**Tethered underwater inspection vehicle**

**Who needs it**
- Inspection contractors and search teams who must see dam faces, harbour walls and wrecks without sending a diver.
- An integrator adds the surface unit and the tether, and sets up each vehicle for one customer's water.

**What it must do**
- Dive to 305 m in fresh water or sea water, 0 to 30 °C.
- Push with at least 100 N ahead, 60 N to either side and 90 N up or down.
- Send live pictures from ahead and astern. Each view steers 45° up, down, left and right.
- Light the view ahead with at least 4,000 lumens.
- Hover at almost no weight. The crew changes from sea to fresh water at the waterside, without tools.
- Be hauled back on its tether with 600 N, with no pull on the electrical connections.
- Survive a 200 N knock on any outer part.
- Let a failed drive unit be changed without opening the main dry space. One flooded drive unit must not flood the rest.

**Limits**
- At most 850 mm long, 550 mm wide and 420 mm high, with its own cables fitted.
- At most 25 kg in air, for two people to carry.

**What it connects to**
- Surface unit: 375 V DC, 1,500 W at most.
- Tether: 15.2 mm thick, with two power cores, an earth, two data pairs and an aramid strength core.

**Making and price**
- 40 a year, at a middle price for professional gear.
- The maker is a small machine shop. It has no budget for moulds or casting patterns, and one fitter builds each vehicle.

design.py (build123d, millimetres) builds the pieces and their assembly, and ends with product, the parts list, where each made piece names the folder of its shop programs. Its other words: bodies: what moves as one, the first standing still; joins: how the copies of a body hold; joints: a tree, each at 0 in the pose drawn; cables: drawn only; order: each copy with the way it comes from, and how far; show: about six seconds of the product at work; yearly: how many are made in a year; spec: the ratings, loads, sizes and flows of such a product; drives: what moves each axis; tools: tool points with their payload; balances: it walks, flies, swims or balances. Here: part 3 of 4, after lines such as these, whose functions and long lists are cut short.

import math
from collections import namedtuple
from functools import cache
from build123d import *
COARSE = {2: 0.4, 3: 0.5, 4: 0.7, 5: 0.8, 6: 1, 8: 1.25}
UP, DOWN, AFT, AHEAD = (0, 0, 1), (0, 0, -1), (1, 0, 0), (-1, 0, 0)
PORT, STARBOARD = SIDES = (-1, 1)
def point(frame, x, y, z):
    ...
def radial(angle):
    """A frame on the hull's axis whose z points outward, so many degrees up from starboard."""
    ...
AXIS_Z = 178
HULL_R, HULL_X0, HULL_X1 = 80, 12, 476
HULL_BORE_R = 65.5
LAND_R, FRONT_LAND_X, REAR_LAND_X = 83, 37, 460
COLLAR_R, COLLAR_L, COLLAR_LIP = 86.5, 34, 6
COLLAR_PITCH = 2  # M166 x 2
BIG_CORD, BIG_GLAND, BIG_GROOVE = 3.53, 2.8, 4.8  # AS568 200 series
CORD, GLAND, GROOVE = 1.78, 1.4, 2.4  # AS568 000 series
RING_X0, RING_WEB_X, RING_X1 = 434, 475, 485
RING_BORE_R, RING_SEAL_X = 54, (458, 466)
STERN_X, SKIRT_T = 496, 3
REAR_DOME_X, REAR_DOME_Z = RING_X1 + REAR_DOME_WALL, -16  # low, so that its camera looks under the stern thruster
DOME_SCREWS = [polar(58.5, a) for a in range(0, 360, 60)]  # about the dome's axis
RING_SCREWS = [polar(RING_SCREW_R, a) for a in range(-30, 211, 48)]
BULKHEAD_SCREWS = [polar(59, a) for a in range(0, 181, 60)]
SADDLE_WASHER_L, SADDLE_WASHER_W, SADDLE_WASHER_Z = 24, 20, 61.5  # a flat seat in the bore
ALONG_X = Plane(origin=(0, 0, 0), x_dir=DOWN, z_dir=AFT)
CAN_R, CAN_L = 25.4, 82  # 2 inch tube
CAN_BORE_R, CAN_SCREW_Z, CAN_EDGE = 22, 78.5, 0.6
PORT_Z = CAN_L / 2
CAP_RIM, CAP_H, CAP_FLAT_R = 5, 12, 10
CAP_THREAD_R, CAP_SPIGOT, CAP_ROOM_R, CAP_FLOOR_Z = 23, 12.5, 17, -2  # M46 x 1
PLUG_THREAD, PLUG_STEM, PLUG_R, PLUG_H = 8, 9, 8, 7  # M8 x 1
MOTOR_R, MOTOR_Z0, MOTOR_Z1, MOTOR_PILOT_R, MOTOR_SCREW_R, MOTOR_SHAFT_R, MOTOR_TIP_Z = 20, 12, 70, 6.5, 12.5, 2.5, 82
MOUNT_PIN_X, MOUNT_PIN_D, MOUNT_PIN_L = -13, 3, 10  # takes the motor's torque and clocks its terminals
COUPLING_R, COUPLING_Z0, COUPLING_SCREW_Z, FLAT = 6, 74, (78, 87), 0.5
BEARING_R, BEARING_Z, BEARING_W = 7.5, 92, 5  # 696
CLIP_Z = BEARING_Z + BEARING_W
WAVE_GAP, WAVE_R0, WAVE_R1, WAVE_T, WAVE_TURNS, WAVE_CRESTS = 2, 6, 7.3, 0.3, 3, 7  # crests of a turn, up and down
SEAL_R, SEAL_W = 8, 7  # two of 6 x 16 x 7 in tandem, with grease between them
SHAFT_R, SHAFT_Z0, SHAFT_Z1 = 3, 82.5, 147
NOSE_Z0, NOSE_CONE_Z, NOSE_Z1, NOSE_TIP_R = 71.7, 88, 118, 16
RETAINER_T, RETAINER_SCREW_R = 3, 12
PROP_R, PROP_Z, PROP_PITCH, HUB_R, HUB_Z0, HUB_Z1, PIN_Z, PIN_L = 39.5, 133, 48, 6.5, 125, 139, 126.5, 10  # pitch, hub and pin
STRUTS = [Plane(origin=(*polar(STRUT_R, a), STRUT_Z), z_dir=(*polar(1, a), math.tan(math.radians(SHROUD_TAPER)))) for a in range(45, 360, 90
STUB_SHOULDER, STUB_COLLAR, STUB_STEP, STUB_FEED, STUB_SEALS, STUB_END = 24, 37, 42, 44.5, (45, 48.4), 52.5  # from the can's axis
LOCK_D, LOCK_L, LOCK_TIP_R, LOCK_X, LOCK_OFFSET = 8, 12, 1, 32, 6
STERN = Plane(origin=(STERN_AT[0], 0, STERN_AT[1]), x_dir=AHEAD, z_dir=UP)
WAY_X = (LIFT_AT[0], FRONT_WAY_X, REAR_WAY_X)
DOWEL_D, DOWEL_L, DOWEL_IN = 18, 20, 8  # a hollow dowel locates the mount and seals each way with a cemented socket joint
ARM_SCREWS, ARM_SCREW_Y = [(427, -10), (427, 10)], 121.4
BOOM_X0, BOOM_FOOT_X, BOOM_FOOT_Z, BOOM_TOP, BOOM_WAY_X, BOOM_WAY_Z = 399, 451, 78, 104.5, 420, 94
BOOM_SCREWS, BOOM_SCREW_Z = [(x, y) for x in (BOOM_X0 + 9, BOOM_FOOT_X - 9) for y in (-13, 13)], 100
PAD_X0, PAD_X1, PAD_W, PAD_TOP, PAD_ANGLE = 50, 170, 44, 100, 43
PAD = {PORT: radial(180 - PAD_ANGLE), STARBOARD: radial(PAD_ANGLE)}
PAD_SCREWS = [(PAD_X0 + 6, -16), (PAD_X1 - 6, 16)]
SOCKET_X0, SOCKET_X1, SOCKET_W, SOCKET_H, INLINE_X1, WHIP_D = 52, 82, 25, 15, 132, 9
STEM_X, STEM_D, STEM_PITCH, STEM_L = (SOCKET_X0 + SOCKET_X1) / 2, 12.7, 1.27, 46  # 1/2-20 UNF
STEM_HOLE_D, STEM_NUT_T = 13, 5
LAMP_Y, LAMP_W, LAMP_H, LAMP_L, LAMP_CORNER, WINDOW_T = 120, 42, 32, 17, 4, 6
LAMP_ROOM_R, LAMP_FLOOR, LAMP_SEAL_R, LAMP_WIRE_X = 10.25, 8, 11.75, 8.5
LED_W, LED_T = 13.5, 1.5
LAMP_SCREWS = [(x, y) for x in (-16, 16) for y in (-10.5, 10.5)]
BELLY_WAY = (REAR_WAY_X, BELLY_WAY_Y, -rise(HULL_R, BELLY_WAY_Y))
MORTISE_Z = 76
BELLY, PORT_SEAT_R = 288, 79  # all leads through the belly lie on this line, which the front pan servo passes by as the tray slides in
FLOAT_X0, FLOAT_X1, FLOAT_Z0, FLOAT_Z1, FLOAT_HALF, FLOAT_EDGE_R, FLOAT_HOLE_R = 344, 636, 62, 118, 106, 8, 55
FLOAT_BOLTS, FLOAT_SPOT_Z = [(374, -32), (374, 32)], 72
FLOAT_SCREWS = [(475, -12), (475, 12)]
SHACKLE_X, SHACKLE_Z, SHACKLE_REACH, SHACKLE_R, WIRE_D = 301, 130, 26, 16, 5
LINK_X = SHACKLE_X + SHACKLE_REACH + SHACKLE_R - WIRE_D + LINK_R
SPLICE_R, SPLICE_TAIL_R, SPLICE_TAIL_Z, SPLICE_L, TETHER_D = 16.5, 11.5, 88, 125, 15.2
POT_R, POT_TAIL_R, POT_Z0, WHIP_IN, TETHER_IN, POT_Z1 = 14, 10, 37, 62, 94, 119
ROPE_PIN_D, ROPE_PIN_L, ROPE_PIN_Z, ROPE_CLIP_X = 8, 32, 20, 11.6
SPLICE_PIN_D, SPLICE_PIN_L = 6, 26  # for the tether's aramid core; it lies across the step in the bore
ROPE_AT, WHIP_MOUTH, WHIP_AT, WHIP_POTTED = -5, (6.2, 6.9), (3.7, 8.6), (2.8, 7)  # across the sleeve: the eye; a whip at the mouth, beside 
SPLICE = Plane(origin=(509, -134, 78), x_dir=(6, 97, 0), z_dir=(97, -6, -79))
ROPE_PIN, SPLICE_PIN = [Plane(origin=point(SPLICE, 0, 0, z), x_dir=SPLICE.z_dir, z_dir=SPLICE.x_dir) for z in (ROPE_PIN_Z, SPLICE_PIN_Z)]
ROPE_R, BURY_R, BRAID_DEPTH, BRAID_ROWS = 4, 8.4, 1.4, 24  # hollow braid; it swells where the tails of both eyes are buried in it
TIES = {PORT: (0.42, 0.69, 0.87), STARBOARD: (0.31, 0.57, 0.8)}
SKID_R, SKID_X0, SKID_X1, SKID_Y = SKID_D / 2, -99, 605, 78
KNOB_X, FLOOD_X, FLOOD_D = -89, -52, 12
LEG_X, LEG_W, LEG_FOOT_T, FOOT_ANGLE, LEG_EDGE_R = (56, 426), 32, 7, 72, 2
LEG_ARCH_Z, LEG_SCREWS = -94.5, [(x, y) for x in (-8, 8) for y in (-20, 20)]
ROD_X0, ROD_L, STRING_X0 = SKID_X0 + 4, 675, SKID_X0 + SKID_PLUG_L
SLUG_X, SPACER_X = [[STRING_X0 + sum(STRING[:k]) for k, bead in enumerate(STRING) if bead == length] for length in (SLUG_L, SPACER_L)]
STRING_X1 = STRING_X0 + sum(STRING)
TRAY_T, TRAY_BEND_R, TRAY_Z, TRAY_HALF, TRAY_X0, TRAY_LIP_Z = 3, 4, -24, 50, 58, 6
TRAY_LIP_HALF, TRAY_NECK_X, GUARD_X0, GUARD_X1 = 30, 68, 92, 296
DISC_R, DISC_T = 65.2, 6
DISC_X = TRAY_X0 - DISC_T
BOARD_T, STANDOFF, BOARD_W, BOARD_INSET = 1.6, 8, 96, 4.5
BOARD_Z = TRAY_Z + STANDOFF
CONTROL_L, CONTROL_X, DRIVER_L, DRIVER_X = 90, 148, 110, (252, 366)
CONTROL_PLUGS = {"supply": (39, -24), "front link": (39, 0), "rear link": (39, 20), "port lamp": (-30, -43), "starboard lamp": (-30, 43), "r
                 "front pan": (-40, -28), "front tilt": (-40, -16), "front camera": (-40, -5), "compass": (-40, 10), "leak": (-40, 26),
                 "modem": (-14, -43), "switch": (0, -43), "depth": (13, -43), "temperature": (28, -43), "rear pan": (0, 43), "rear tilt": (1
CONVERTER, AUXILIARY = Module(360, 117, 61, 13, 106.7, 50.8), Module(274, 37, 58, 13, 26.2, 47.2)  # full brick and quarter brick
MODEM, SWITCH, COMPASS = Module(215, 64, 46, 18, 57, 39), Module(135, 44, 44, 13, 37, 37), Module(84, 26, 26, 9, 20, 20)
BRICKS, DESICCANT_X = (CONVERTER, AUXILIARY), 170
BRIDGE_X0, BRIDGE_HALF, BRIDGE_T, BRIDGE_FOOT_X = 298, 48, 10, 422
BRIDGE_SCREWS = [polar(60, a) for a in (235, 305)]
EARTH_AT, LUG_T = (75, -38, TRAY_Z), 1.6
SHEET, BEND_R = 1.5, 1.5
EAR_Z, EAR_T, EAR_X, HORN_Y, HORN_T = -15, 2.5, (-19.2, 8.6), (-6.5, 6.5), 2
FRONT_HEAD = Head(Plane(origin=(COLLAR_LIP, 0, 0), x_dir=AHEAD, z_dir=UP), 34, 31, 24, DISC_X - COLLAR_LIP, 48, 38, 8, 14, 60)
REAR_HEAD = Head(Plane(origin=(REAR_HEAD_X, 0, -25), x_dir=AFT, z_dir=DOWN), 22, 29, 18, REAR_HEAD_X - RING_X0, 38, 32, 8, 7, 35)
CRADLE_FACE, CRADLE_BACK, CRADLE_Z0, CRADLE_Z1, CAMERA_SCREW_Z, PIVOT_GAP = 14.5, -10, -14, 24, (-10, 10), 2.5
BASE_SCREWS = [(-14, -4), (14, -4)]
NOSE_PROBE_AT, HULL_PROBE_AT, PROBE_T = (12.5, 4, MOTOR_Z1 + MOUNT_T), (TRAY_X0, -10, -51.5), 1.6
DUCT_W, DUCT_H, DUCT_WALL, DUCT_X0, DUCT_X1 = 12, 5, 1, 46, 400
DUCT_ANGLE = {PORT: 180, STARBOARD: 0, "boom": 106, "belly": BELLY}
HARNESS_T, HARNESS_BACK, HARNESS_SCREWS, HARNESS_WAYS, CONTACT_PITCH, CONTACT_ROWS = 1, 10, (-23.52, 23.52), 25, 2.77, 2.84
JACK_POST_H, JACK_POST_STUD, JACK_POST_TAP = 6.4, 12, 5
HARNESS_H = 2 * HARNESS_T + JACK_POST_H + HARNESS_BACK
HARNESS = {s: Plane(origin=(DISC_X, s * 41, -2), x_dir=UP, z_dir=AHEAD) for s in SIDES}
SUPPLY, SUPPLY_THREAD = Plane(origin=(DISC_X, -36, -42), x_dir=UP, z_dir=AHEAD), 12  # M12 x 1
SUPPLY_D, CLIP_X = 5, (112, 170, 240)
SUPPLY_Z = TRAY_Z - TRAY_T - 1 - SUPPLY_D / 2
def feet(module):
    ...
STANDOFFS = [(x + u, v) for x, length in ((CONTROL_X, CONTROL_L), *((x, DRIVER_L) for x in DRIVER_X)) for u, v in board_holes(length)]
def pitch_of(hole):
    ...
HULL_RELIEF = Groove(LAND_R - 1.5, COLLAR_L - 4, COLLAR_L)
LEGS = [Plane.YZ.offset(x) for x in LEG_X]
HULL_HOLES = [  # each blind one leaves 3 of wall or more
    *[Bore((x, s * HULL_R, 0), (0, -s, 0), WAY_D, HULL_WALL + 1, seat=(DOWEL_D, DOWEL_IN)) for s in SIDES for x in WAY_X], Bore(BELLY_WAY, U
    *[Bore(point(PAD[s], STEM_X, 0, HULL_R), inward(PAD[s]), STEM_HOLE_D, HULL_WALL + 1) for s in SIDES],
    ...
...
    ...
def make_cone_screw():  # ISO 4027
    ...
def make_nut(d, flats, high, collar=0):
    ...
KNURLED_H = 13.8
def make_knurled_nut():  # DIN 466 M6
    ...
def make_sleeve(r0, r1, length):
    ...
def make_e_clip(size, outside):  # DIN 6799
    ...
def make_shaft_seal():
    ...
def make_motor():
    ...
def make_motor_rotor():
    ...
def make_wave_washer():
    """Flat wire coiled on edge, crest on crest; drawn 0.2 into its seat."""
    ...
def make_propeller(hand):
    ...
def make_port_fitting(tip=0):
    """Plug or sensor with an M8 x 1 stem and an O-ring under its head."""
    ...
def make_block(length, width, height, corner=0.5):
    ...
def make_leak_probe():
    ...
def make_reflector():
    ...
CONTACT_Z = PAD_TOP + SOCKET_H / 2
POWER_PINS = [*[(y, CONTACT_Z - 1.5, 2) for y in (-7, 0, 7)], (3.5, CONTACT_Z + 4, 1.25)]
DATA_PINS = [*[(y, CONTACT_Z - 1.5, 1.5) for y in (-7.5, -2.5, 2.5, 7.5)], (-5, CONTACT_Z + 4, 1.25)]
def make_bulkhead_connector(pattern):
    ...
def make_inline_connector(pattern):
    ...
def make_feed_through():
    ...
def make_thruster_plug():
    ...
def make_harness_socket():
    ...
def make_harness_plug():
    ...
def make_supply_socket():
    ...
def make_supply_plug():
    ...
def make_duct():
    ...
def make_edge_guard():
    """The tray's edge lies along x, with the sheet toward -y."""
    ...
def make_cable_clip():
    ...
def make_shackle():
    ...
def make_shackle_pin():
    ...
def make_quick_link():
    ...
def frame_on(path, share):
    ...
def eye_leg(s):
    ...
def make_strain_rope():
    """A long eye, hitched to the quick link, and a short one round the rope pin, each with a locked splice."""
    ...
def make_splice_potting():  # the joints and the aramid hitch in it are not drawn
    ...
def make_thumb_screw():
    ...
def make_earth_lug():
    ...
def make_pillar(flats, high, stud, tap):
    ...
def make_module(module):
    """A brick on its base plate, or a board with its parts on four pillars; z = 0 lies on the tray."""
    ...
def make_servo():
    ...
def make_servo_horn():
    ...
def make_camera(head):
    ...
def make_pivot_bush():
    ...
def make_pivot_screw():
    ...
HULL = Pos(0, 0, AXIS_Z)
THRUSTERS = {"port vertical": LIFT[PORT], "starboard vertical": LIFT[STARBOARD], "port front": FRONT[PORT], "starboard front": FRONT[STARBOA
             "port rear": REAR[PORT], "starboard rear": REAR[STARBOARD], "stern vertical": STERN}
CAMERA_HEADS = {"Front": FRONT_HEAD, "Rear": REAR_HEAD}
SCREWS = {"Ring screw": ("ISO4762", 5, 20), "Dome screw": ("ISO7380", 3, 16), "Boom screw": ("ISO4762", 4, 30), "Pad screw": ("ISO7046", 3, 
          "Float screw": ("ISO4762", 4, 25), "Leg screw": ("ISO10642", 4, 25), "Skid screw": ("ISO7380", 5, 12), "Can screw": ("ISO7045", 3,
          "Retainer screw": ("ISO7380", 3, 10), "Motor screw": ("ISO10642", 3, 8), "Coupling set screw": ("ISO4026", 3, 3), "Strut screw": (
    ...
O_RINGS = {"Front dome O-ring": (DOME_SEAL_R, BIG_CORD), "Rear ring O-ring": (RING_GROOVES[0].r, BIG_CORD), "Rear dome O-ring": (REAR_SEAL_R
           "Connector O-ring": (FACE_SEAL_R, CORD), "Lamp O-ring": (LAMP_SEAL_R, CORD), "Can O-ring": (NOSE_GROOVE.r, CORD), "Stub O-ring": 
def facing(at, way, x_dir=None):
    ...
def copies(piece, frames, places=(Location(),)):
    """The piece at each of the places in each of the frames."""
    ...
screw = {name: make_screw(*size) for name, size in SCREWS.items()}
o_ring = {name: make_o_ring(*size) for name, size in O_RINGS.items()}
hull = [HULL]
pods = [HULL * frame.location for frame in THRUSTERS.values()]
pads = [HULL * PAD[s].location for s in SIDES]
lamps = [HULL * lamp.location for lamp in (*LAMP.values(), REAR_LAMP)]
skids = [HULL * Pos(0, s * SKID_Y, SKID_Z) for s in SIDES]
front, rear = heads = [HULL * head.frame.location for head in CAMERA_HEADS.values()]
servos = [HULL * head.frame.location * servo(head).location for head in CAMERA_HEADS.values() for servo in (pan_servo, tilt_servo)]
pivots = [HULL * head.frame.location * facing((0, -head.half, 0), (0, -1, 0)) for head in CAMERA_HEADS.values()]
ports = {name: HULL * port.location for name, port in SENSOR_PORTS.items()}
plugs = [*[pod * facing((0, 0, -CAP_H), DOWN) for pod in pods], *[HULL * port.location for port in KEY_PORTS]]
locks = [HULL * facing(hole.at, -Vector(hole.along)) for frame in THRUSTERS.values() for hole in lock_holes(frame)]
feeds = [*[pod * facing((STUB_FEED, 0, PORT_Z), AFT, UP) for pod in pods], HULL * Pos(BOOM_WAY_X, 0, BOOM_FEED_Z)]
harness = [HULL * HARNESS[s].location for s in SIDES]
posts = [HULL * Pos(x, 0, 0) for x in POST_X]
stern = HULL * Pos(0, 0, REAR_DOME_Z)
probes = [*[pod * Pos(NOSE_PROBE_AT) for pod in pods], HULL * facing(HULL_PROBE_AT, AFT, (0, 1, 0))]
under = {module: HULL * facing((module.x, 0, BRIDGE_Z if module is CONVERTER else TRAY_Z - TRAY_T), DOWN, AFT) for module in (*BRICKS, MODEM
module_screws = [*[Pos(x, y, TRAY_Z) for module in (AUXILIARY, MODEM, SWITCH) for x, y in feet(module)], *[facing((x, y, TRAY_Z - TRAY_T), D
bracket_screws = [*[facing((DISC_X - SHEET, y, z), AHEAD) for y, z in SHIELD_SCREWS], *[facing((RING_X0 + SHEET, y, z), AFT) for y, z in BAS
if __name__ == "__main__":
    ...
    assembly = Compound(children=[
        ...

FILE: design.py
        HULL * ALONG_X.location * make_collar(),  # Collar-1
        HULL * facing((COLLAR_LIP, 0, 0), AHEAD, DOWN) * make_front_dome(),  # Front dome-1
        HULL * facing((HULL_X0 + BIG_GLAND / 2, 0, 0), AFT) * o_ring["Front dome O-ring"],  # Front dome O-ring-1
        HULL * make_rear_ring(),  # Rear ring-1
        *copies(o_ring["Rear ring O-ring"], hull, [facing((x + BIG_GROOVE / 2, 0, 0), AFT) for x in RING_SEAL_X]),  # Rear ring O-ring
        stern * facing((REAR_DOME_X, 0, 0), AFT, DOWN) * make_rear_dome(),  # Rear dome-1
        stern * facing((RING_X1 - GLAND / 2, 0, 0), AFT) * o_ring["Rear dome O-ring"],  # Rear dome O-ring-1
        stern * make_dome_ring(),  # Dome ring-1
        *copies(screw["Dome screw"], [stern], [facing((STERN_X, y, z), AFT) for y, z in DOME_SCREWS]),  # Dome screw
        *copies(screw["Ring screw"], hull, [facing((RING_X1, y, z), AFT) for y, z in RING_SCREWS]),  # Ring screw
        *copies(make_way_dowel(), hull, [facing((x, s * (HULL_R - DOWEL_IN), 0), (0, s, 0)) for s in SIDES for x in WAY_X]),  # Way dowel
        HULL * Pos(0, 0, DOWEL_IN) * facing(BELLY_WAY, DOWN) * make_way_dowel(),  # Way dowel-7
        HULL * make_lamp_block(),  # Lamp block-1
        HULL * make_port_side_block(),  # Port side block-1
        HULL * make_starboard_side_block(),  # Starboard side block-1
        HULL * make_port_rear_arm(),  # Port rear arm-1
        HULL * make_starboard_rear_arm(),  # Starboard rear arm-1
        *copies(screw["Arm screw"], hull, [facing((x, s * ARM_SCREW_Y, z), (0, s, 0)) for s in SIDES for x, z in ARM_SCREWS]),  # Arm screw
        HULL * make_stern_boom(),  # Stern boom-1
        *copies(make_way_plug(), hull, [facing(Vector(way.at) + Vector(way.along) * way.seat[1], -Vector(way.along)) for way in BOOM_WAYS]),  # Way plug
        HULL * Pos(BOOM_WAY_X, 0, BOOM_FOOT_Z - GLAND / 2) * o_ring["Boom O-ring"],  # Boom O-ring-1
        *copies(screw["Boom screw"], hull, [Pos(x, y, BOOM_SCREW_Z) for x, y in BOOM_SCREWS]),  # Boom screw
        *copies(make_connector_pad(), pads),  # Connector pad
        *copies(screw["Pad screw"], pads, [Pos(x, y, PAD_TOP) for x, y in PAD_SCREWS]),  # Pad screw
        pads[0] * make_bulkhead_connector(POWER_PINS),  # Bulkhead connector-1
        pads[1] * make_bulkhead_connector(DATA_PINS),  # Data bulkhead connector-1
        *copies(make_connector_washer(), pads, [Pos(STEM_X, 0, 0)]),  # Connector washer
        *copies(make_nut(STEM_D, 19, STEM_NUT_T), pads, [facing((STEM_X, 0, SADDLE_WASHER_Z), DOWN, AFT)]),  # Connector nut
        *copies(o_ring["Connector O-ring"], pads, [Pos(STEM_X, 0, PAD_TOP + GLAND / 2)]),  # Connector O-ring
        pads[0] * make_inline_connector(POWER_PINS),  # Inline connector-1
        pads[1] * make_inline_connector(DATA_PINS),  # Data inline connector-1
        *copies(make_lamp_body(), lamps),  # Lamp body
        *copies(make_lamp_window(), lamps, [Pos(0, 0, LAMP_L)]),  # Lamp window
        *copies(make_block(LED_W, LED_W, LED_T), lamps[:2], [Pos(0, 0, LAMP_FLOOR)]),  # Lamp LED
        lamps[2] * Pos(0, 0, LAMP_FLOOR) * make_block(LED_W, LED_W, LED_T),  # Rear lamp LED-1
        *copies(make_sleeve(1.4, 1.65, LAMP_FLOOR), lamps, [Pos(LAMP_WIRE_X, 0, 0)]),  # Wire liner
        *copies(make_reflector(), lamps, [Pos(0, 0, LAMP_FLOOR + LED_T)]),  # Reflector
        *copies(o_ring["Lamp O-ring"], lamps, [Pos(0, 0, GLAND / 2), Pos(0, 0, LAMP_L - GLAND / 2)]),  # Lamp O-ring
        *copies(screw["Lamp screw"], lamps, [Pos(x, y, LAMP_L + WINDOW_T) for x, y in LAMP_SCREWS]),  # Lamp screw
        HULL * make_handle(),  # Handle-1
        *copies(o_ring["Handle O-ring"], posts, [Pos(0, 0, MORTISE_Z - GLAND / 2)]),  # Handle O-ring
        *copies(make_handle_washer(), posts),  # Handle washer
        *copies(screw["Handle bolt"], posts, [facing((0, 0, SADDLE_WASHER_Z), DOWN)]),  # Handle bolt
        HULL * make_float(),  # Float-1
        *copies(make_long_float_tube(), hull, [Pos(x, y, FLOAT_SPOT_Z) for x, y in FLOAT_BOLTS]),  # Long float tube
        *copies(make_short_float_tube(), hull, [Pos(x, y, BOOM_TOP) for x, y in FLOAT_SCREWS]),  # Short float tube
        *copies(make_sleeve(2.15, 6, 1), hull, [Pos(x, y, FLOAT_Z1) for x, y in FLOAT_BOLTS + FLOAT_SCREWS]),  # Float washer
        *copies(screw["Float bolt"], hull, [Pos(x, y, FLOAT_Z1 + 1) for x, y in FLOAT_BOLTS]),  # Float bolt
        *copies(screw["Float screw"], hull, [Pos(x, y, FLOAT_Z1 + 1) for x, y in FLOAT_SCREWS]),  # Float screw
        HULL * Pos(SHACKLE_X, 0, SHACKLE_Z) * make_shackle(),  # Shackle-1
        HULL * facing((SHACKLE_X, -SHACKLE_R - 3, SHACKLE_Z), (0, -1, 0), UP) * make_shackle_pin(),  # Shackle pin-1
        HULL * Pos(LINK_X, 0, SHACKLE_Z) * make_quick_link(),  # Quick link-1
        HULL * make_strain_rope(),  # Strain rope-1
        *copies(make_sleeve(ROPE_R + 0.03, ROPE_R + 0.8, 3), hull, [frame_on(eye_leg(s), at).offset(-1.5).location for s in SIDES for at in TIES[s]]),  # Cable tie
        HULL * SPLICE.location * make_splice_sleeve(),  # Splice sleeve-1
        HULL * ROPE_PIN.location * make_rope_pin(),  # Rope pin-1

        *copies(make_e_clip(6, 12), [HULL * ROPE_PIN.location], [Pos(0, 0, g.z0) for g in ROPE_PIN_GROOVES]),  # Rope pin clip
        HULL * SPLICE_PIN.offset(-SPLICE_PIN_L / 2).location * make_sleeve(0, SPLICE_PIN_D / 2, SPLICE_PIN_L),  # Splice pin-1
        HULL * SPLICE.location * make_splice_potting(),  # Splice potting-1
        *copies(make_skid_leg(), hull, [leg.location for leg in LEGS]),  # Skid leg
        *copies(screw["Leg screw"], hull, [facing((x + dx, y, LEG_ARCH_Z), DOWN) for x in LEG_X for dx, y in LEG_SCREWS]),  # Leg screw
        skids[0] * make_port_skid(),  # Port skid-1
        skids[1] * make_starboard_skid(),  # Starboard skid-1
        *copies(make_front_skid_cap(), skids, [facing((SKID_X0, 0, 0), AHEAD, UP)]),  # Front skid cap
        *copies(make_rear_skid_cap(), skids, [facing((SKID_X1, 0, 0), AFT, DOWN)]),  # Rear skid cap
        *copies(make_thumb_screw(), skids, [Pos(KNOB_X, 0, SKID_R)]),  # Thumb screw
        *copies(make_skid_spacer(), skids, [facing((x, 0, 0), AFT) for x in SPACER_X]),  # Skid spacer
        *copies(screw["Skid screw"], hull, [facing((x, s * FOOT_AT[0], FOOT_AT[1]), foot_way(s)) for s in SIDES for x in LEG_X]),  # Skid screw
        *copies(make_sleeve(0, 3, -ROD_L), skids, [facing((ROD_X0, 0, 0), AHEAD)]),  # Ballast rod
        *copies(make_ballast_slug(), skids, [facing((x, 0, 0), AFT) for x in SLUG_X]),  # Ballast slug
        *copies(make_knurled_nut(), skids, [facing((STRING_X1 + KNURLED_H, 0, 0), AHEAD)]),  # Ballast nut
        *copies(make_motor_can(), pods),  # Motor can
        *copies(make_wire_stub(), pods, [facing((0, 0, PORT_Z), AFT)]),  # Wire stub
        *copies(o_ring["Stub O-ring"], pods, [facing((x + GROOVE / 2, 0, PORT_Z), AFT) for x in STUB_SEALS]),  # Stub O-ring
        *copies(make_cone_screw(), locks, [Pos(0, 0, -lock_sunk())]),  # Stub set screw
        *copies(make_feed_through(), feeds),  # Feed-through
        *copies(make_thruster_plug(), feeds),  # Thruster plug
        *copies(make_motor_cap(), pods),  # Motor cap
        *copies(make_port_fitting(), plugs),  # Test plug
        *copies(o_ring["Plug O-ring"], [*plugs, ports["depth"], ports["temperature"]], [Pos(0, 0, GLAND / 2)]),  # Plug O-ring
        *copies(make_leak_probe(), probes),  # Leak probe
        probes[-1] * Pos(0, 0, PROBE_T) * screw["Probe screw"],  # Probe screw-1
        *copies(make_motor_nose(), pods),  # Motor nose
        *copies(o_ring["Can O-ring"], pods, [Pos(0, 0, g.z0 + GROOVE / 2) for g in (NOSE_GROOVE, CAP_GROOVES[0])]),  # Can O-ring
        *copies(screw["Can screw"], pods, [facing((0, s * CAN_R, CAN_SCREW_Z), (0, s, 0)) for s in SIDES]),  # Can screw
        *copies(make_motor(), pods),  # Motor
        *copies(make_motor_rotor(), pods),  # Motor rotor
        *copies(make_motor_jacket(), pods),  # Motor jacket
        *copies(make_motor_mount(), pods),  # Motor mount
        *copies(make_sleeve(0, MOUNT_PIN_D / 2, MOUNT_PIN_L), pods, [Pos(MOUNT_PIN_X, 0, MOTOR_Z1)]),  # Mount pin
        *copies(screw["Motor screw"], pods, [Pos(at) for at in MOTOR_SCREWS]),  # Motor screw
        *copies(make_coupling(), pods),  # Coupling
        *copies(screw["Coupling set screw"], pods, [facing((r - FLAT + 3, 0, z), AFT) for r, z in zip((MOTOR_SHAFT_R, SHAFT_R), COUPLING_SCREW_Z)]),  # Coupling set screw
        *copies(make_propeller_shaft(), pods),  # Propeller shaft
        *copies(make_sleeve(SHAFT_R, 4.45, BEARING_W), pods, [Pos(0, 0, BEARING_Z)]),  # Bearing inner ring
        *copies(make_sleeve(4.7, BEARING_R, BEARING_W), pods, [Pos(0, 0, BEARING_Z)]),  # Bearing outer ring
        *copies(make_wave_washer(), pods, [Pos(0, 0, CLIP_Z)]),  # Wave washer
        *copies(make_e_clip(5, 11), pods, [Pos(0, 0, CLIP_Z)]),  # E-clip
        *copies(make_shaft_seal(), pods, [Pos(0, 0, NOSE_Z1 - n * SEAL_W) for n in (2, 1)]),  # Shaft seal
        *copies(make_seal_retainer(), pods, [Pos(0, 0, NOSE_Z1)]),  # Seal retainer
        *copies(screw["Retainer screw"], pods, [Pos(x, y, NOSE_Z1 + RETAINER_T) for x, y in RETAINER_SCREWS]),  # Retainer screw
        *copies(make_sleeve(0, 1, PIN_L), pods, [facing((-PIN_L / 2, 0, PIN_Z), AFT)]),  # Drive pin
        *copies(make_propeller(1), pods[0::2]),  # Right-hand propeller
        *copies(make_propeller(-1), pods[1::2]),  # Left-hand propeller
        *copies(make_nut(5, 8, 4.7, 1.5), pods, [Pos(0, 0, HUB_Z1)]),  # Propeller nut
        *copies(make_shroud(), pods),  # Shroud
        *copies(screw["Strut screw"], pods, [strut.location for strut in STRUTS]),  # Strut screw
        ports["depth"] * make_port_fitting(2),  # Depth sensor-1
        ports["temperature"] * make_port_fitting(10),  # Temperature sensor-1
        HULL * make_tray(),  # Tray-1
        *copies(screw["Bulkhead screw"], hull, [facing((RING_X0 - TRAY_T, y, z), AHEAD) for y, z in BULKHEAD_SCREWS]),  # Bulkhead screw
        HULL * Pos(DISC_X, 0, 0) * make_tray_disc(),  # Tray disc-1
        *copies(screw["Disc screw"], hull, [facing((DISC_X - SHEET, y, z), AHEAD) for y, z in BASE_SCREWS]),  # Disc screw
        *copies(make_harness_socket(), harness),  # Harness socket
        *copies(make_pillar(4.75, JACK_POST_H, JACK_POST_STUD, JACK_POST_TAP), harness, [Pos(x, 0, HARNESS_T) for x in HARNESS_SCREWS]),  # Jack post
        *copies(make_nut(3, 5.5, 2.4, 1.6), harness, [facing((x, 0, -DISC_T), DOWN, (0, 1, 0)) for x in HARNESS_SCREWS]),  # Jack post nut
        *copies(screw["Jack screw"], harness, [Pos(x, 0, HARNESS_H - HARNESS_BACK) for x in HARNESS_SCREWS]),  # Jack screw
        *copies(make_harness_plug(), harness),  # Harness plug
        HULL * SUPPLY.location * make_supply_socket(),  # Supply socket-1
        HULL * SUPPLY.location * make_supply_plug(),  # Supply plug-1
        *copies(make_duct(), hull, [radial(a).location for a in DUCT_ANGLE.values()]),  # Wire duct
        *copies(make_edge_guard(), hull, [facing(((GUARD_X0 + GUARD_X1) / 2, s * TRAY_HALF, TRAY_Z - TRAY_T / 2), UP, (s, 0, 0)) for s in SIDES]),  # Edge guard
        *copies(make_cable_clip(), hull, [Pos(x, SUPPLY.origin.Y, SUPPLY_Z) for x in CLIP_X]),  # Cable clip
        *copies(screw["Bracket screw"], hull, bracket_screws),  # Bracket screw
        HULL * make_heat_bridge(),  # Heat bridge-1
        *copies(screw["Bridge screw"], hull, [facing((BRIDGE_FOOT_X, y, z), AHEAD) for y, z in BRIDGE_SCREWS]),  # Bridge screw
        under[CONVERTER] * make_module(CONVERTER),  # Power converter-1
        under[AUXILIARY] * make_module(AUXILIARY),  # Control converter-1
        *copies(screw["Converter screw"], hull, [Pos(x, y, TRAY_Z) for x, y in feet(CONVERTER)]),  # Converter screw
        HULL * Pos(EARTH_AT) * make_earth_lug(),  # Earth lug-1
        HULL * Pos(EARTH_AT) * Pos(0, 0, LUG_T) * screw["Earth screw"],  # Earth screw-1
        HULL * Pos(EARTH_AT) * facing((0, 0, -TRAY_T), DOWN) * make_nut(4, 7, 3.2, 1.8),  # Earth nut-1
        under[MODEM] * make_module(MODEM),  # Tether modem-1
        under[SWITCH] * make_module(SWITCH),  # Ethernet module-1
        HULL * Pos(COMPASS.x, 0, TRAY_Z) * make_module(COMPASS),  # Compass-1
        *copies(screw["Module screw"], hull, module_screws),  # Module screw
        HULL * facing((DESICCANT_X, 0, TRAY_Z - TRAY_T), DOWN, AFT) * make_block(24, 55, 6, 4),  # Desiccant-1
        *copies(make_pillar(5.5, STANDOFF, 6, 6), hull, [Pos(x, y, TRAY_Z) for x, y in STANDOFFS]),  # Standoff
        HULL * Pos(CONTROL_X, 0, BOARD_Z) * make_control_board(),  # Control board-1
        *copies(make_driver_board(), hull, [Pos(x, 0, BOARD_Z) for x in DRIVER_X]),  # Driver board
        *copies(screw["Board screw"], hull, [Pos(x, y, BOARD_Z + BOARD_T) for x, y in STANDOFFS]),  # Board screw
        front * make_glare_shield(),  # Glare shield-1
        front * make_front_base(),  # Front base-1
        front * make_front_yoke(),  # Front yoke-1
        front * make_front_cradle(),  # Front cradle-1
        front * make_camera(FRONT_HEAD),  # Front camera-1
        rear * make_rear_base(),  # Rear base-1
        rear * make_rear_yoke(),  # Rear yoke-1
        rear * make_rear_cradle(),  # Rear cradle-1
        rear * make_camera(REAR_HEAD),  # Rear camera-1
        *copies(make_servo(), servos),  # Servo
        *copies(make_servo_horn(), servos),  # Servo horn
        *copies(screw["Servo screw"], servos, [Pos(x, 0, EAR_Z + EAR_T) for x in EAR_X]),  # Servo screw
        *copies(make_nut(2, 4, 1.6), servos, [facing((x, 0, EAR_Z - SHEET), DOWN, (0, 1, 0)) for x in EAR_X]),  # Servo nut
        *copies(screw["Horn screw"], servos, [Pos(0, y, SHEET) for y in HORN_Y]),  # Horn screw
        *copies(screw["Cradle screw"], heads, [facing((CRADLE_FACE - SHEET, 0, z), AHEAD) for z in CAMERA_SCREW_Z]),  # Cradle screw
        *copies(make_pivot_bush(), pivots, [Pos(0, 0, SHEET)]),  # Pivot bush
        *copies(make_pivot_screw(), pivots, [Pos(0, 0, -PIVOT_GAP)]),  # Pivot screw
        *copies(make_nut(3, 5.5, 2.4, 1.6), pivots, [facing((0, 0, -PIVOT_GAP - SHEET), DOWN)]),  # Pivot nut
    ])


# ================================================================ product
def thread(male, d, pitch, start, end):
    """A thread between two points, or between two heights on z."""
    start, end = ([0, 0, p] if isinstance(p, (int, float)) else list(p) for p in (start, end))
    return {"male": male, "d": d, "pitch": pitch, "from": start, "to": end}


def threads_of(holes):
    return [thread(False, h.d, pitch_of(h), h.at, Vector(h.at) + Vector(h.along) * h.thread) for h in holes if h.thread]


def bought(name, material, finish, grams, *threads):
    return {"bought": name, "material": material, "finish": finish, "grams": grams, **({"threads": list(threads)} if threads else {})}


def module_threads(module):
    return [thread(False, 3, 0.5, (x - module.x, y, 0), (x - module.x, y, module.height if module in BRICKS else 4 + BOARD_T)) for x, y in feet(module)]


PVC, POM, ACRYLIC, ALUMINIUM, SHEET_ALUMINIUM, STAINLESS = "PVC", "acetal (POM)", "acrylic", "aluminium 6061-T6", "aluminium 5052-H32", "stainless steel 316"
YELLOW, GLOSS_BLACK, BLACK, MATT_BLACK = "#e8cc08 paint", "#0b0b0c paint", "#141416 plastic", "#121214 paint"
MADE = {
    "Hull": (PVC, YELLOW, [thread(True, 2 * LAND_R, COLLAR_PITCH, (HULL_X0 + BIG_GLAND, 0, 0), (HULL_RELIEF.z0, 0, 0)), *threads_of(HULL_HOLES)]),
    "Collar": (PVC, YELLOW, [thread(False, 2 * LAND_R, COLLAR_PITCH, COLLAR_L, HULL_X0)]),
    "Front dome": (ACRYLIC, "clear", []), "Rear dome": (ACRYLIC, "clear", []),
    "Rear ring": (ALUMINIUM, MATT_BLACK, threads_of(RING_HOLES + RING_TAPS)), "Dome ring": (PVC, BLACK, []),
    "Port side block": (PVC, YELLOW, threads_of(block_holes(PORT))), "Starboard side block": (PVC, YELLOW, threads_of(block_holes(STARBOARD))),
    "Port rear arm": (PVC, YELLOW, threads_of(arm_holes(PORT))), "Starboard rear arm": (PVC, YELLOW, threads_of(arm_holes(STARBOARD))),
    "Stern boom": (PVC, YELLOW, threads_of(BOOM_HOLES)), "Way plug": (PVC, BLACK, []),
    "Connector pad": (PVC, "#1c1c1f plastic", []), "Handle": (PVC, GLOSS_BLACK, threads_of(HANDLE_TAPS)), "Splice sleeve": (PVC, BLACK, []),
    "Float": ("foam", GLOSS_BLACK, []),  # rigid PVC foam of 250 kg/m3 (0.6 kg), sealed with epoxy under the paint
    "Long float tube": (PVC, BLACK, []), "Short float tube": (PVC, BLACK, []),
    "Lamp body": (ALUMINIUM, "aluminium", []), "Lamp window": (ACRYLIC, "clear", []),
    "Skid leg": (PVC, "#26272a plastic", []), "Port skid": (PVC, GLOSS_BLACK, threads_of(skid_holes(PORT))), "Starboard skid": (PVC, GLOSS_BLACK, threads_of(skid_holes(STARBOARD))),
    "Front skid cap": (PVC, "#26272a plastic", threads_of(SKID_CAP_HOLES)), "Rear skid cap": (PVC, BLACK, []),
    "Skid spacer": ("foam", "#c9c4b4 plastic", []), "Ballast slug": (STAINLESS, "stainless steel", []),
    "Motor can": (ALUMINIUM, "aluminium", [thread(False, 2 * CAP_THREAD_R, 1, 0, CAN_RELIEF.z0)]), "Wire stub": (ALUMINIUM, "aluminium", []),
    "Motor cap": (POM, BLACK, [thread(True, 2 * CAP_THREAD_R, 1, CAN_RELIEF.z0, CAP_GROOVES[1].z1), thread(False, PLUG_THREAD, 1, -CAP_H, CAP_FLOOR_Z)]),
    "Motor nose": (POM, BLACK, threads_of(NOSE_HOLES)),
    "Motor mount": (ALUMINIUM, "aluminium", []),
    "Coupling": (STAINLESS, "stainless steel", threads_of(COUPLING_HOLES)), "Propeller shaft": (STAINLESS, "stainless steel", [thread(True, 5, 0.8, SHAFT_Z1, SHAFT_GROOVES[1].z1)]),
    "Motor jacket": (ALUMINIUM, "aluminium", []), "Seal retainer": (POM, BLACK, []), "Shroud": (PVC, YELLOW, []),
    "Tray": (SHEET_ALUMINIUM, "aluminium", threads_of(TRAY_HOLES)), "Heat bridge": (ALUMINIUM, "aluminium", []),
    "Tray disc": (POM, BLACK, threads_of(DISC_HOLES)), "Glare shield": (SHEET_ALUMINIUM, MATT_BLACK, []),
    **{f"{end} {piece}": (SHEET_ALUMINIUM, MATT_BLACK, []) for end in CAMERA_HEADS for piece in ("base", "yoke", "cradle")},
    "Control board": ("FR4", "green", []), "Driver board": ("FR4", "green", []),
    "Way dowel": (PVC, BLACK, []), "Handle washer": (ALUMINIUM, "aluminium", []), "Connector washer": (ALUMINIUM, "aluminium", []),
    "Lamp block": (PVC, "#26272a plastic", threads_of(LAMP_BLOCK_HOLES)), "Rope pin": (STAINLESS, "blackened steel", []),
}
# A rare-earth motor with its case cooled. At 4500 rpm the propeller gives about 35 N and takes 0.17 N m, the two seals 0.03: 4.8 A. The bridge cuts off at 7 A, 0.3 N m. Estimated
MOTOR = "brushed permanent-magnet DC motor 40 x 58, 24 V 150 W, 4500 rpm, 0.2 N m, ball bearings, suppression capacitors"
SERVO = "metal-geared micro servo 22.8 x 12.2, 5 V, 0.18 N m, with a two-armed aluminium horn"
SHACKLE = "wide D-shackle 5 mm with screw pin, 316"
PIECES = {
    **{name: {"folder": name.lower().replace(" ", "_"), "material": material, "finish": finish, **({"threads": threads} if threads else {})} for name, (material, finish, threads) in MADE.items()},
    **{name: {"bought": f"{kind} M{d}x{length}", "material": STAINLESS, "finish": "stainless steel"} for name, (kind, d, length) in SCREWS.items() if kind != "ISO7046"},
    **{name: bought(f"cross-recessed countersunk screw ISO 7046 M{d} x {length}, A4", STAINLESS, "stainless steel", round(0.045 * length, 1), thread(True, d, COARSE[d], -2, -length))
       for name, (kind, d, length) in SCREWS.items() if kind == "ISO7046"},
    **{name: {"bought": f"ORING {2 * r:g}x{cord}", "material": "rubber NBR", "finish": "black rubber"} for name, (r, cord) in O_RINGS.items()},
    **{name: {"bought": size, "material": STAINLESS, "finish": "stainless steel"} for name, size in {
        "Earth nut": "ISO10511 M4", "Pivot nut": "ISO10511 M3", "Jack post nut": "ISO10511 M3", "Servo nut": "ISO4032 M2", "Ballast nut": "DIN466 M6",
        "E-clip": "DIN6799 5", "Rope pin clip": "DIN6799 6", "Drive pin": f"ISO2338 2x{PIN_L}", "Propeller nut": "ISO7040 M5", "Mount pin": f"ISO2338 {MOUNT_PIN_D}x{MOUNT_PIN_L}", "Splice pin": f"ISO2338 {SPLICE_PIN_D}x{SPLICE_PIN_L}"}.items()},
    "Stub set screw": bought(f"cone-point set screw ISO 4027 M{LOCK_D} x {LOCK_L}, A4, with nylon locking patch", STAINLESS, "stainless steel", 2.8, thread(True, LOCK_D, COARSE[LOCK_D], 0, -LOCK_L)),
    "Ballast rod": bought(f"acetal threaded rod M6 x {ROD_L}", POM, "white plastic", 22, thread(True, 6, 1, 0, -ROD_L)),
    "Bearing inner ring": {"bought": "BEARING 696"}, "Bearing outer ring": {"bought": "BEARING 696"},
    "Motor": bought(MOTOR, "steel", "zinc steel", 240, *[thread(False, 3, 0.5, (0, s * MOTOR_SCREW_R, MOTOR_Z1), (0, s * MOTOR_SCREW_R, MOTOR_Z1 - 6)) for s in SIDES]),
    "Motor rotor": bought(MOTOR, "steel", "steel", 140),
    "Shaft seal": bought("spring-energised rotary shaft seal 6 x 16 x 7, filled PTFE, 50 bar", "PTFE", "dark grey plastic", 2),
    "Right-hand propeller": bought(f"two-blade marine propeller {2 * PROP_R:g} x {PROP_PITCH}, right hand, pin drive", "PA6-GF30", BLACK, 6),
    "Left-hand propeller": bought(f"two-blade marine propeller {2 * PROP_R:g} x {PROP_PITCH}, left hand, pin drive", "PA6-GF30", BLACK, 6),
    "Test plug": bought("hexagon sealing plug M8 x 1, black nylon", "PA6", BLACK, 2, thread(True, PLUG_THREAD, 1, 0, -PLUG_STEM)),
    "Depth sensor": bought("pressure sensor 50 bar, I2C, 5 V, M8 x 1", STAINLESS, "stainless steel", 14, thread(True, PLUG_THREAD, 1, 0, -PLUG_STEM)),
    "Temperature sensor": bought("water temperature sensor, I2C, 5 V, M8 x 1", STAINLESS, "stainless steel", 15, thread(True, PLUG_THREAD, 1, 0, -PLUG_STEM)),
    "Leak probe": bought("leak probe 14 x 6 with twin lead", "FR4", "white plastic", 0.5),
    **{name: bought(f"low-profile wet-mate bulkhead connector, {contacts} contacts and guide pin, 600 V 10 A, long 1/2-20 stem", "brass", "#252528 plastic", 75,
                    thread(True, STEM_D, STEM_PITCH, (STEM_X, 0, PAD_TOP), (STEM_X, 0, PAD_TOP - STEM_L))) for name, contacts in (("Bulkhead connector", 3), ("Data bulkhead connector", 4))},
    **{name: bought(f"low-profile wet-mate inline connector, {contacts} contacts and guide pin, 600 V 10 A", "rubber CR", "#252528 plastic", 30) for name, contacts in (("Inline connector", 3), ("Data inline connector", 4))},
    "Connector nut": bought("thin brass nut 1/2-20 UNF", "brass", "brass", 8, thread(False, STEM_D, STEM_PITCH, 0, STEM_NUT_T)),
    "Feed-through": bought("glass-sealed feed-through connector 6.4 x 10, 2 pins of 10 A and 2 of 1 A, 100 bar", "glass", "stainless steel", 1.2),
    "Thruster plug": bought("keyed miniature plug 6 x 10, 2 contacts of 10 A and 2 of 1 A", "PA6", BLACK, 0.6),
    "Harness socket": bought("25-way D-sub panel connector DB-25S, turned crimp contacts 7.5 A", "PBT-GF30", "zinc steel", 12),
    "Harness plug": bought("25-way D-sub cable connector DB-25P, turned crimp contacts 7.5 A", "PBT-GF30", BLACK, 14),
    "Jack post": bought(f"D-sub jack post M3 with {JACK_POST_STUD} mm stud, nickel-plated brass", "brass", "nickel", 1.3, thread(True, 3, 0.5, 0, -JACK_POST_STUD), thread(False, 3, 0.5, JACK_POST_H, JACK_POST_H - JACK_POST_TAP)),
    "Supply socket": bought("keyed circular panel connector M12 x 1, 2 poles and earth, 600 V 10 A", "PA6", BLACK, 4, thread(True, SUPPLY_THREAD, 1, 0, -HARNESS_BACK)),
    "Supply plug": bought("keyed circular cable connector, 2 poles and earth, 600 V 10 A", "PA6", BLACK, 4),
    "Wire duct": bought(f"PVC wire channel 12 x 5, {DUCT_X1 - DUCT_X0} long", PVC, BLACK, 10),
    "Edge guard": bought("self-adhesive edge trim for 3 mm sheet", PVC, BLACK, 3), "Cable clip": bought("self-adhesive nylon cable clip 5 mm", "PA6", BLACK, 0.3),
    "Wave washer": {**bought(f"{WAVE_TURNS}-turn crest-to-crest wave spring washer {2 * WAVE_R1} x {2 * WAVE_R0} x {WAVE_T}, 3 high when free, 48 N at {WAVE_GAP}", "spring steel", "blackened steel", 0.4), "flexible": True},
    "Strain rope": bought("hollow-braid polypropylene rope 8 mm, 6 kN, with two eye splices", "fabric", "#f58a07 plastic", 20),
    "Cable tie": {**bought("black nylon tie strap 3 x 0.8", "PA6", BLACK, 0.2), "flexible": True},
    "Splice potting": bought("polyurethane potting resin", "resin", BLACK, 40),
    "Lamp LED": bought("constant-voltage COB LED 13.5 x 13.5, 24 V 23 W, 2800 lm", "ceramic", "#f0e6b0 plastic", 1),
    "Rear lamp LED": bought("constant-voltage COB LED 13.5 x 13.5, 24 V 2 W, 250 lm", "ceramic", "#f0e6b0 plastic", 1),
    "Reflector": bought("metallised COB reflector 20 mm, 60 degrees", "polycarbonate", "#d8dadc plastic", 0.5),
    "Wire liner": bought("nylon insulating bush 2.8 x 3.3 x 8", "PA6", "white plastic", 0.1),
    "Shackle": bought(SHACKLE, STAINLESS, "stainless steel", 22, thread(False, WIRE_D, 0.8, (0, SHACKLE_R - 3, 0), (0, SHACKLE_R + 3, 0))),
    "Shackle pin": bought("screw pin M5 of the D-shackle, 316", STAINLESS, "stainless steel", 9, thread(True, WIRE_D, 0.8, -2 * SHACKLE_R + 1, -2 * SHACKLE_R - 6)),
    "Quick link": bought("long quick link 5 mm, 316", STAINLESS, "stainless steel", 32),
    "Thumb screw": bought("slotted thumb screw M5 x 16, black nylon", "PA6", BLACK, 1.5, thread(True, 5, 0.8, 0, -16)),
    "Float washer": bought("large washer ISO7093 M4, 12 x 1, A4", STAINLESS, "stainless steel", 0.8),
    "Earth lug": bought("bare ring terminal 2.5 mm2, M4", "copper, tinned", "tin", 1.2),
    "Standoff": bought("brass board pillar M3 x 8 with 6 mm stud", "brass", "brass", 1.8, thread(True, 3, 0.5, 0, -6), thread(False, 3, 0.5, STANDOFF, STANDOFF - 6)),
    "Power converter": bought("isolated full-brick DC-DC converter, 375 V to 24 V 50 A, 1200 W, fused input", "aluminium", "dark grey plastic", 260, *module_threads(CONVERTER)),
    "Control converter": bought("isolated quarter-brick DC-DC converter, 375 V to 24 V 6 A, 150 W, fused input, current-limited", "aluminium", "dark grey plastic", 85, *module_threads(AUXILIARY)),
    "Tether modem": bought("two-wire Ethernet tether modem module with serial port, 12 V 3 W", "FR4", "blue plastic", 35, *module_threads(MODEM)),
    "Ethernet module": bought("five-port Ethernet hub module 44 x 44, 12 V 1 W", "FR4", "blue plastic", 18, *module_threads(SWITCH)),
    "Compass": bought("tilt-compensated compass module 26 x 26, I2C, 5 V", "FR4", "red plastic", 6, *module_threads(COMPASS)),
    "Desiccant": bought("self-adhesive silica gel sachet 5 g", "card", "white plastic", 6),
    "Servo": bought(SERVO, "PA6", BLACK, 12), "Servo horn": bought(SERVO, "aluminium", MATT_BLACK, 1.5, *[thread(False, 2, 0.4, (0, y, 0), (0, y, -HORN_T)) for y in HORN_Y]),
    **{f"{end} camera": bought(f"2 megapixel network board camera {head.camera} x {head.camera} with lens, 12 V 2 W", "ABS", BLACK, grams, *[thread(False, 2, 0.4, (CRADLE_FACE, 0, z), (CRADLE_FACE + 4, 0, z)) for z in CAMERA_SCREW_Z])
       for (end, head), grams in zip(CAMERA_HEADS.items(), (45, 18))},
    "Pivot bush": bought("flanged plain bush 4 x 5.5 x 4, flange 9.5, plastic", "filled PA6", "dark grey plastic", 0.1),
    "Pivot screw": bought("shoulder screw 4 x 6, M3, 12.9", "alloy steel 12.9", "blackened steel", 1.7, thread(True, 3, 0.5, -1.5, -7)),
}
PIECES["Hull"]["inside"] = BLACK  # the bore is masked from the paint


def share(name, k, count):
    """The copies that belong to the k-th unit, where each unit has so many."""
    return [f"{name}-{(k - 1) * count + n + 1}" for n in range(count)]


def placed(frame, *local):
    return list(Vector(point(frame, *local)) + Vector(0, 0, AXIS_Z))


def put(names, way=None, travel=0):
    names = [names] if isinstance(names, str) else names
    return {"put": names, "from": list(way), "travel": travel} if travel else {"put": names}


def group(name, *steps):
    return {"group": name, "steps": list(steps)}


def propeller(k):
    return f"{'Right' if k % 2 else 'Left'}-hand propeller-{(k + 1) // 2}"

def thruster_steps(k, frame):
    """Clip, bearing and coupling are pushed together on the shaft before its set screw is tightened; the motor's comes last, through the mount, with the bearing held on the mount's end.
    O-rings and the cap's thread get silicone grease, screws locking compound, and stainless that bears on aluminium jointing compound."""
    wet, dry, side, across = frame.z_dir, -frame.z_dir, frame.x_dir, frame.y_dir
    return [
        group(f"can {k}", put(f"Motor can-{k}"), put(f"Wire stub-{k}", side, 10), put(f"Feed-through-{k}", side, 25), *[put(ring, side, 12) for ring in share("Stub O-ring", k, 2)]),
        group(f"cap {k}", put(f"Motor cap-{k}"), put(f"Can O-ring-{2 * k}", wet, 10), put(f"Plug O-ring-{k}", dry, 10), put(f"Test plug-{k}", dry, 15)),
        group(f"shaft {k}", put(f"Propeller shaft-{k}"), put(f"E-clip-{k}", -side, 30), put([f"Bearing inner ring-{k}", f"Bearing outer ring-{k}"], dry, 20), put(f"Coupling-{k}", dry, 15),
              put(f"Coupling set screw-{2 * k}", side, 25)),
        group(f"thruster {k}", put(f"Motor mount-{k}"), put(f"Mount pin-{k}", wet, 25), put([f"Motor-{k}", f"Motor rotor-{k}"], dry, 20), put(share("Motor screw", k, 2), wet, 30), put(f"Leak probe-{k}", wet, 25),
              put(f"@shaft {k}", wet, 25), put(f"Coupling set screw-{2 * k - 1}", side, 25), put(f"Wave washer-{k}", wet, 55),
              put(f"Motor nose-{k}", wet, 85), put(f"Can O-ring-{2 * k - 1}", dry, 75), *[put(seal, wet, 45) for seal in share("Shaft seal", k, 2)], put(f"Seal retainer-{k}", wet, 35), put(share("Retainer screw", k, 2), wet, 40),
              put(f"@can {k}", dry, 85), *[put(name, across * s, 15) for name, s in zip(share("Can screw", k, 2), SIDES)], put(f"Motor jacket-{k}", dry, 70), put(f"@cap {k}", dry, 20),
              put(f"Drive pin-{k}", side, 35), put(propeller(k), wet, 30), put(f"Propeller nut-{k}", wet, 15), put(f"Shroud-{k}", wet, 55),
              *[put(name, Vector(point(frame, *strut.z_dir)) - frame.origin, 45) for name, strut in zip(share("Strut screw", k, 4), STRUTS)])]


def head_steps(k, end, head):
    """Cradle and base, built aside, and the steps that put the head on its base."""
    out, left, up, pan, tilt = head.frame.x_dir, head.frame.y_dir, head.frame.z_dir, 2 * k - 1, 2 * k
    cradle = group(f"{end} cradle", put(f"{end} cradle-1"), put(f"{end} camera-1", out, 10), put(share("Cradle screw", k, 2), -out, 30),
                   put([f"Servo-{tilt}", f"Servo horn-{tilt}"], left, 35), put(share("Servo screw", tilt, 2), left, 20), put(share("Servo nut", tilt, 2), -left, 8))
    base = group(f"{end} base", put(f"{end} base-1"), put([f"Servo-{pan}", f"Servo horn-{pan}"], up, 80), put(share("Servo screw", pan, 2), up, 70), put(share("Servo nut", pan, 2), -up, 20))
    return [cradle, base], [put(f"{end} yoke-1", up, 110), put(share("Horn screw", pan, 2), up, 110), put(f"Pivot bush-{k}", -left, 50),
                            put(f"@{end} cradle", up, 90), put(share("Horn screw", tilt, 2), left, 50), put(f"Pivot nut-{k}", up, 40), put(f"Pivot screw-{k}", -left, 50)]


def skid_steps(k, s, name):
    beads = zip(SLUG_X + SPACER_X, share("Ballast slug", k, len(SLUG_X)) + share("Skid spacer", k, len(SPACER_X)))
    string = [*[bead for _, bead in sorted(beads)], f"Ballast nut-{k}"]
    return [
        group(f"ballast {k}", put(f"Front skid cap-{k}"), put(f"Ballast rod-{k}", AFT, 20), *[put(piece, AFT, ROD_L) for piece in string]),
        put(name, -foot_way(s), 30), put(share("Skid screw", k, 2), foot_way(s), 15), put(f"Rear skid cap-{k}", AFT, 25), put(f"@ballast {k}", AHEAD, ROD_L + 20), put(f"Thumb screw-{k}", UP, 20)]


def mount_thruster(k, frame):
    """Its plug is drawn out of the socket on 70 mm of slack and pushed into the stub; the set screws go in with jointing compound, which fills the seat, and are tightened in turn."""
    return [group(f"plugged thruster {k}", put(f"@thruster {k}"), put(f"Thruster plug-{k}", frame.x_dir, 15)),
            put(f"@plugged thruster {k}", -frame.x_dir, 70), put(share("Stub set screw", k, 2), -Vector(lock_holes(frame)[0].along), LOCK_L + 5)]


PODS = dict(enumerate(THRUSTERS.values(), 1))
BONDED = ["Port side block-1", "Starboard side block-1", "Port rear arm-1", "Starboard rear arm-1", "Connector pad-1", "Connector pad-2", "Lamp block-1"]
DUCTS = share("Wire duct", 1, len(DUCT_ANGLE))
ROPE_TIES = share("Cable tie", 1, sum(map(len, TIES.values())))
LEDS = ["Lamp LED-1", "Lamp LED-2", "Rear lamp LED-1"]
(FRONT_GROUPS, FRONT_STEPS), (REAR_GROUPS, REAR_STEPS) = [head_steps(k, *head) for k, head in enumerate(CAMERA_HEADS.items(), 1)]
ORDER = [
    put("Hull-1"), *[put(share("Way dowel", k, 3), (0, s, 0), 15) for k, s in enumerate(SIDES, 1)], put("Way dowel-7", DOWN, 15),
    *[put(name, way, 30) for name, way in zip(BONDED, [(0, -1, 0), (0, 1, 0)] * 2 + [PAD[PORT].z_dir, PAD[STARBOARD].z_dir, DOWN])],
    *[put(share("Arm screw", k, 2), (0, s, 0), 100) for k, s in enumerate(SIDES, 1)], put(share("Skid leg", 1, 2), DOWN, 30), put(share("Leg screw", 1, 8), DOWN, 30),
    put(share("Handle O-ring", 1, 2), UP, 10), put("Handle-1", UP, 30), put(share("Handle washer", 1, 2), AHEAD, 330), {"put": share("Handle bolt", 1, 2), "path": [[0, 0, -60], [-330, 0, 0]]},
    *[step for k, (s, name) in enumerate(zip(SIDES, ("Bulkhead connector-1", "Data bulkhead connector-1")), 1)
      for step in (put(share("Pad screw", k, 2), PAD[s].z_dir, 35), put(f"Connector O-ring-{k}", PAD[s].z_dir, 10), put(name, PAD[s].z_dir, STEM_L + 5),
                   *[{"put": [f"{piece}-{k}"], "path": [list(PAD[s].z_dir * -20), [-80, 0, 0]]} for piece in ("Connector washer", "Connector nut")])],
    *[put(names, way, 60) for k, (led, way) in enumerate(zip(LEDS, (AHEAD, AHEAD, AFT)), 1)
      for names in (f"Lamp O-ring-{2 * k - 1}", f"Lamp body-{k}", f"Wire liner-{k}", led, f"Reflector-{k}", f"Lamp O-ring-{2 * k}", f"Lamp window-{k}", share("Lamp screw", k, 4))],
    put(["Plug O-ring-8", "Plug O-ring-9"], DOWN, 10), put(["Test plug-8", "Test plug-9"], DOWN, 20),
    put(["Plug O-ring-10", "Plug O-ring-11"], radial(BELLY).z_dir, 10), put(["Depth sensor-1", "Temperature sensor-1"], radial(BELLY).z_dir, 20),
    put("Feed-through-8", UP, 20), put(DUCTS, AHEAD, DUCT_X1),  # with the hull's loom laid under them
    *[step for k, frame in PODS.items() for step in thruster_steps(k, frame)],
    *[step for k in (3, 4, 5, 6, 1, 2) for step in mount_thruster(k, PODS[k])],
    *FRONT_GROUPS, *REAR_GROUPS,
    group("disc", put("Tray disc-1"), put("Leak probe-8", AFT, 10), put("Probe screw-1", AFT, 10), put([*share("Harness socket", 1, 2), "Supply socket-1"], AHEAD, 15),
          put(share("Jack post", 1, 4), AHEAD, 20), put(share("Jack post nut", 1, 4), AFT, 10)),
    group("tray", put("Tray-1"), put("@Rear base", AFT, 20), put(share("Bracket screw", 2, 2), AFT, 50), *REAR_STEPS,
          put("Rear ring-1", AFT, 70), put(share("Bulkhead screw", 1, 4), AHEAD, 20), put("Rear ring O-ring-2", AHEAD, 420), put("Rear ring O-ring-1", AHEAD, 420),
          put("Heat bridge-1", DOWN, 70), put(share("Bridge screw", 1, 2), AHEAD, 30), put("Power converter-1", DOWN, 70), put(share("Converter screw", 1, 4), UP, 30),
          put(["Control converter-1", "Tether modem-1", "Ethernet module-1", "Desiccant-1", *share("Cable clip", 1, len(CLIP_X))], DOWN, 70), put(share("Module screw", 1, 12), UP, 20),
          put("Compass-1", UP, 40), put(share("Module screw", 4, 4), DOWN, 30), *[put(f"Edge guard-{k}", (0, s, 0), 10) for k, s in enumerate(SIDES, 1)],
          put("Earth lug-1", UP, 20), put("Earth screw-1", UP, 20), put("Earth nut-1", DOWN, 20),
          put(share("Standoff", 1, 12), UP, 20), put(["Control board-1", "Driver board-1", "Driver board-2"], UP, 110), put(share("Board screw", 1, 12), UP, 20),
          put("@disc", AHEAD, 20), put("@Front base", AHEAD, 20), put(share("Disc screw", 1, 2), AHEAD, 70), *FRONT_STEPS,
          put("Glare shield-1", UP, 40), put(share("Bracket screw", 1, 2), AHEAD, 100)),
    put("@tray", AFT, 560), put(share("Ring screw", 1, 6), AFT, 40), put("Rear dome O-ring-1", AFT, 30), put("Rear dome-1", AFT, 40), put("Dome ring-1", AFT, 60), put(share("Dome screw", 1, 6), AFT, 40),
    *[{"put": [f"Harness plug-{k}"], "path": [[-10, 0, 0], [0, 7 * s, 0], [-100, 0, 0]]} for k, s in enumerate(SIDES, 1)], put(share("Jack screw", 1, 4), AHEAD, 100), put("Supply plug-1", AHEAD, 110),
    put("Front dome O-ring-1", AHEAD, 70), put("Front dome-1", AHEAD, 70), put("Collar-1", AHEAD, 120),
    group("boom", put("Stern boom-1"), *[put(f"Way plug-{k}", -Vector(way.along), 15) for k, way in enumerate(BOOM_WAYS, 1)]),  # its lead, with a plug at each end, is threaded before the ways are shut
    put("Boom O-ring-1", UP, 10), put("Thruster plug-8", UP, 15), put("@boom", UP, 80), put(share("Boom screw", 1, 4), UP, 40), *mount_thruster(7, STERN),
    put("Float-1", UP, 100), put(share("Long float tube", 1, 2) + share("Short float tube", 1, 2), UP, 50),
    put(share("Float washer", 1, 4), UP, 10), put(share("Float bolt", 1, 2) + share("Float screw", 1, 2), UP, 60),
    *skid_steps(1, PORT, "Port skid-1"), *skid_steps(2, STARBOARD, "Starboard skid-1"),
    group("rigging", put("Shackle-1"), {"put": ["Quick link-1"], "along": "Shackle-1"}), {"put": ["@rigging"], "path": [[0, 0, 40]]}, put("Shackle pin-1", (0, -1, 0), 45),
    put(["Inline connector-1", "Data inline connector-1"], AFT, 16), {"put": ["Strain rope-1"], "in_place": "tied"}, {"put": ROPE_TIES, "in_place": "tied"},
    group("splice", put("Splice sleeve-1"), put("Splice pin-1", -SPLICE.z_dir, SPLICE_L), {"put": ["Splice potting-1"], "in_place": "poured"}),  # the sleeve is threaded on the tether before the joints are made
    put("@splice", SPLICE.z_dir, POT_Z0), put("Rope pin-1", -SPLICE.x_dir, 35), put(share("Rope pin clip", 1, 2), -SPLICE.z_dir, 28),
]

# ---------------------------------------------------------------- wiring
FRAME = "hull"
AXIS = Plane.XY


def cable(d, finish, corners, bodies=()):
    """A cable along straight runs, with a bend at each corner; bodies names what carries its first points, if that moves."""
    spots = [Vector(p) for p in corners]
    runs = [b - a for a, b in zip(spots, spots[1:])]
    through = [(spots[0], runs[0])]
    for spot, before, after in zip(spots[1:], runs, runs[1:]):
        reach = min(4 * d * math.tan(math.radians(before.get_angle(after)) / 2) + 0.5, 0.49 * before.length, 0.49 * after.length)
        through += [(spot - before.normalized() * reach, before), (spot + after.normalized() * reach, after)]
    through.append((spots[-1], runs[-1]))
    return {"d": d, "finish": finish, "through": [[bodies[k] if k < len(bodies) else FRAME, placed(AXIS, *p), list(way.normalized())] for k, (p, way) in enumerate(through)]}


def hanging(d, finish, spots, first, last):
    """A cable that curves freely through its points, from one direction to another."""
    ways = [first, *[Vector(b) - Vector(a) for a, b in zip(spots, spots[2:])], last]
    return {"d": d, "finish": finish, "through": [[FRAME, placed(AXIS, *p), list(Vector(way).normalized())] for p, way in zip(spots, ways)]}


def whip(s):
    """From an inline connector over the float into the splice, where it passes on its own side of the rope's pin."""
    spots = [point(SPLICE, x, -s * y, z) for (x, y), z in ((WHIP_MOUTH, 0), (WHIP_AT, ROPE_PIN_Z), (WHIP_POTTED, POT_Z0), (WHIP_POTTED, WHIP_IN))]
    lead = hanging(WHIP_D, "#252528 rubber", [point(PAD[s], INLINE_X1, 0, CONTACT_Z), *WHIPS[s], spots[0]], AFT, SPLICE.z_dir)
    lead["through"] += [[FRAME, placed(AXIS, *p), list(SPLICE.z_dir)] for p in spots[1:]]
    return lead


def down_to(x, y, lane):
    """The last two corners of a cable: from its lane over the boards, down into its plug."""
    return [(x, y, lane), (x, y, BOARD_Z + BOARD_T)]


def control_plug(name, lane, dx=0, dy=0):
    return down_to(CONTROL_X + CONTROL_PLUGS[name][0] + dx, CONTROL_PLUGS[name][1] + dy, lane)


def round_edge(x, s, lane):
    """From under the tray, round its guarded edge, up to a lane."""
    return [(x, s * 46, TRAY_Z - 13), (x, s * 55.5, TRAY_Z - 2), (x, s * 55.5, lane - 12), (x, s * 47, lane)]


def from_below(module, dx, s, lane):
    """From the side of a module under the tray."""
    return [(module.x + dx, s * (module.width / 2 - 2 * (module not in BRICKS)), TRAY_Z - 13), *round_edge(module.x + dx, s, lane)]


def from_converter(y, x, s, lane):
    """From the front end of the power converter."""
    return [(CONVERTER_END, y, CONVERTER_Z), (x, y, CONVERTER_Z), (x, s * 32, CONVERTER_Z), *round_edge(x, s, lane)]


def in_duct(name, x, across):
    return point(radial(DUCT_ANGLE[name]), x, across, HULL_BORE_R - 2)


# The contacts that each circuit takes in the two 25-way connectors, from the lowest up: 18 to port, 24 to starboard. A thruster has two for its motor, then two for its leak probe.
# Depth and temperature sensor are on one I2C bus, and their like cores (26 AWG) are crimped in pairs on both sides: SDA, SCL, ground, 5 V. Two of the data contacts are the tether's spare pair.
CONTACTS = {PORT: {"port lamp": 2, "port vertical": 4, "port front": 4, "port rear": 4, "stern vertical": 4},
            STARBOARD: {"sensors": 4, "rear lamp": 2, "starboard lamp": 2, "starboard vertical": 4, "starboard front": 4, "starboard rear": 4, "data": 4}}


def contact(circuit, n, z):
    """A point in line with a circuit's n-th contact; a cable of several cores ends amid its own."""
    s = PORT if circuit in CONTACTS[PORT] else STARBOARD
    pin = n + sum(list(CONTACTS[s].values())[:list(CONTACTS[s]).index(circuit)])
    return point(HARNESS[s], (pin - HARNESS_WAYS // 2) * CONTACT_PITCH / 2, -math.cos(math.pi * pin) * CONTACT_ROWS / 2, z)


def to_harness(duct, across, circuit, n):
    """Out of a duct's front end, and back into a harness plug."""
    return [in_duct(duct, LOOP_X, across), *HARNESS_DETOUR.get(duct, []), contact(circuit, n, DISC_X - LOOP_X), contact(circuit, n, HARNESS_H)]


def from_harness(circuit, n, lane):
    start = contact(circuit, n, -HARNESS_BACK)
    return [start, contact(circuit, n, -HARNESS_BACK - 6), (DISC_X + 45, start[1], lane)]
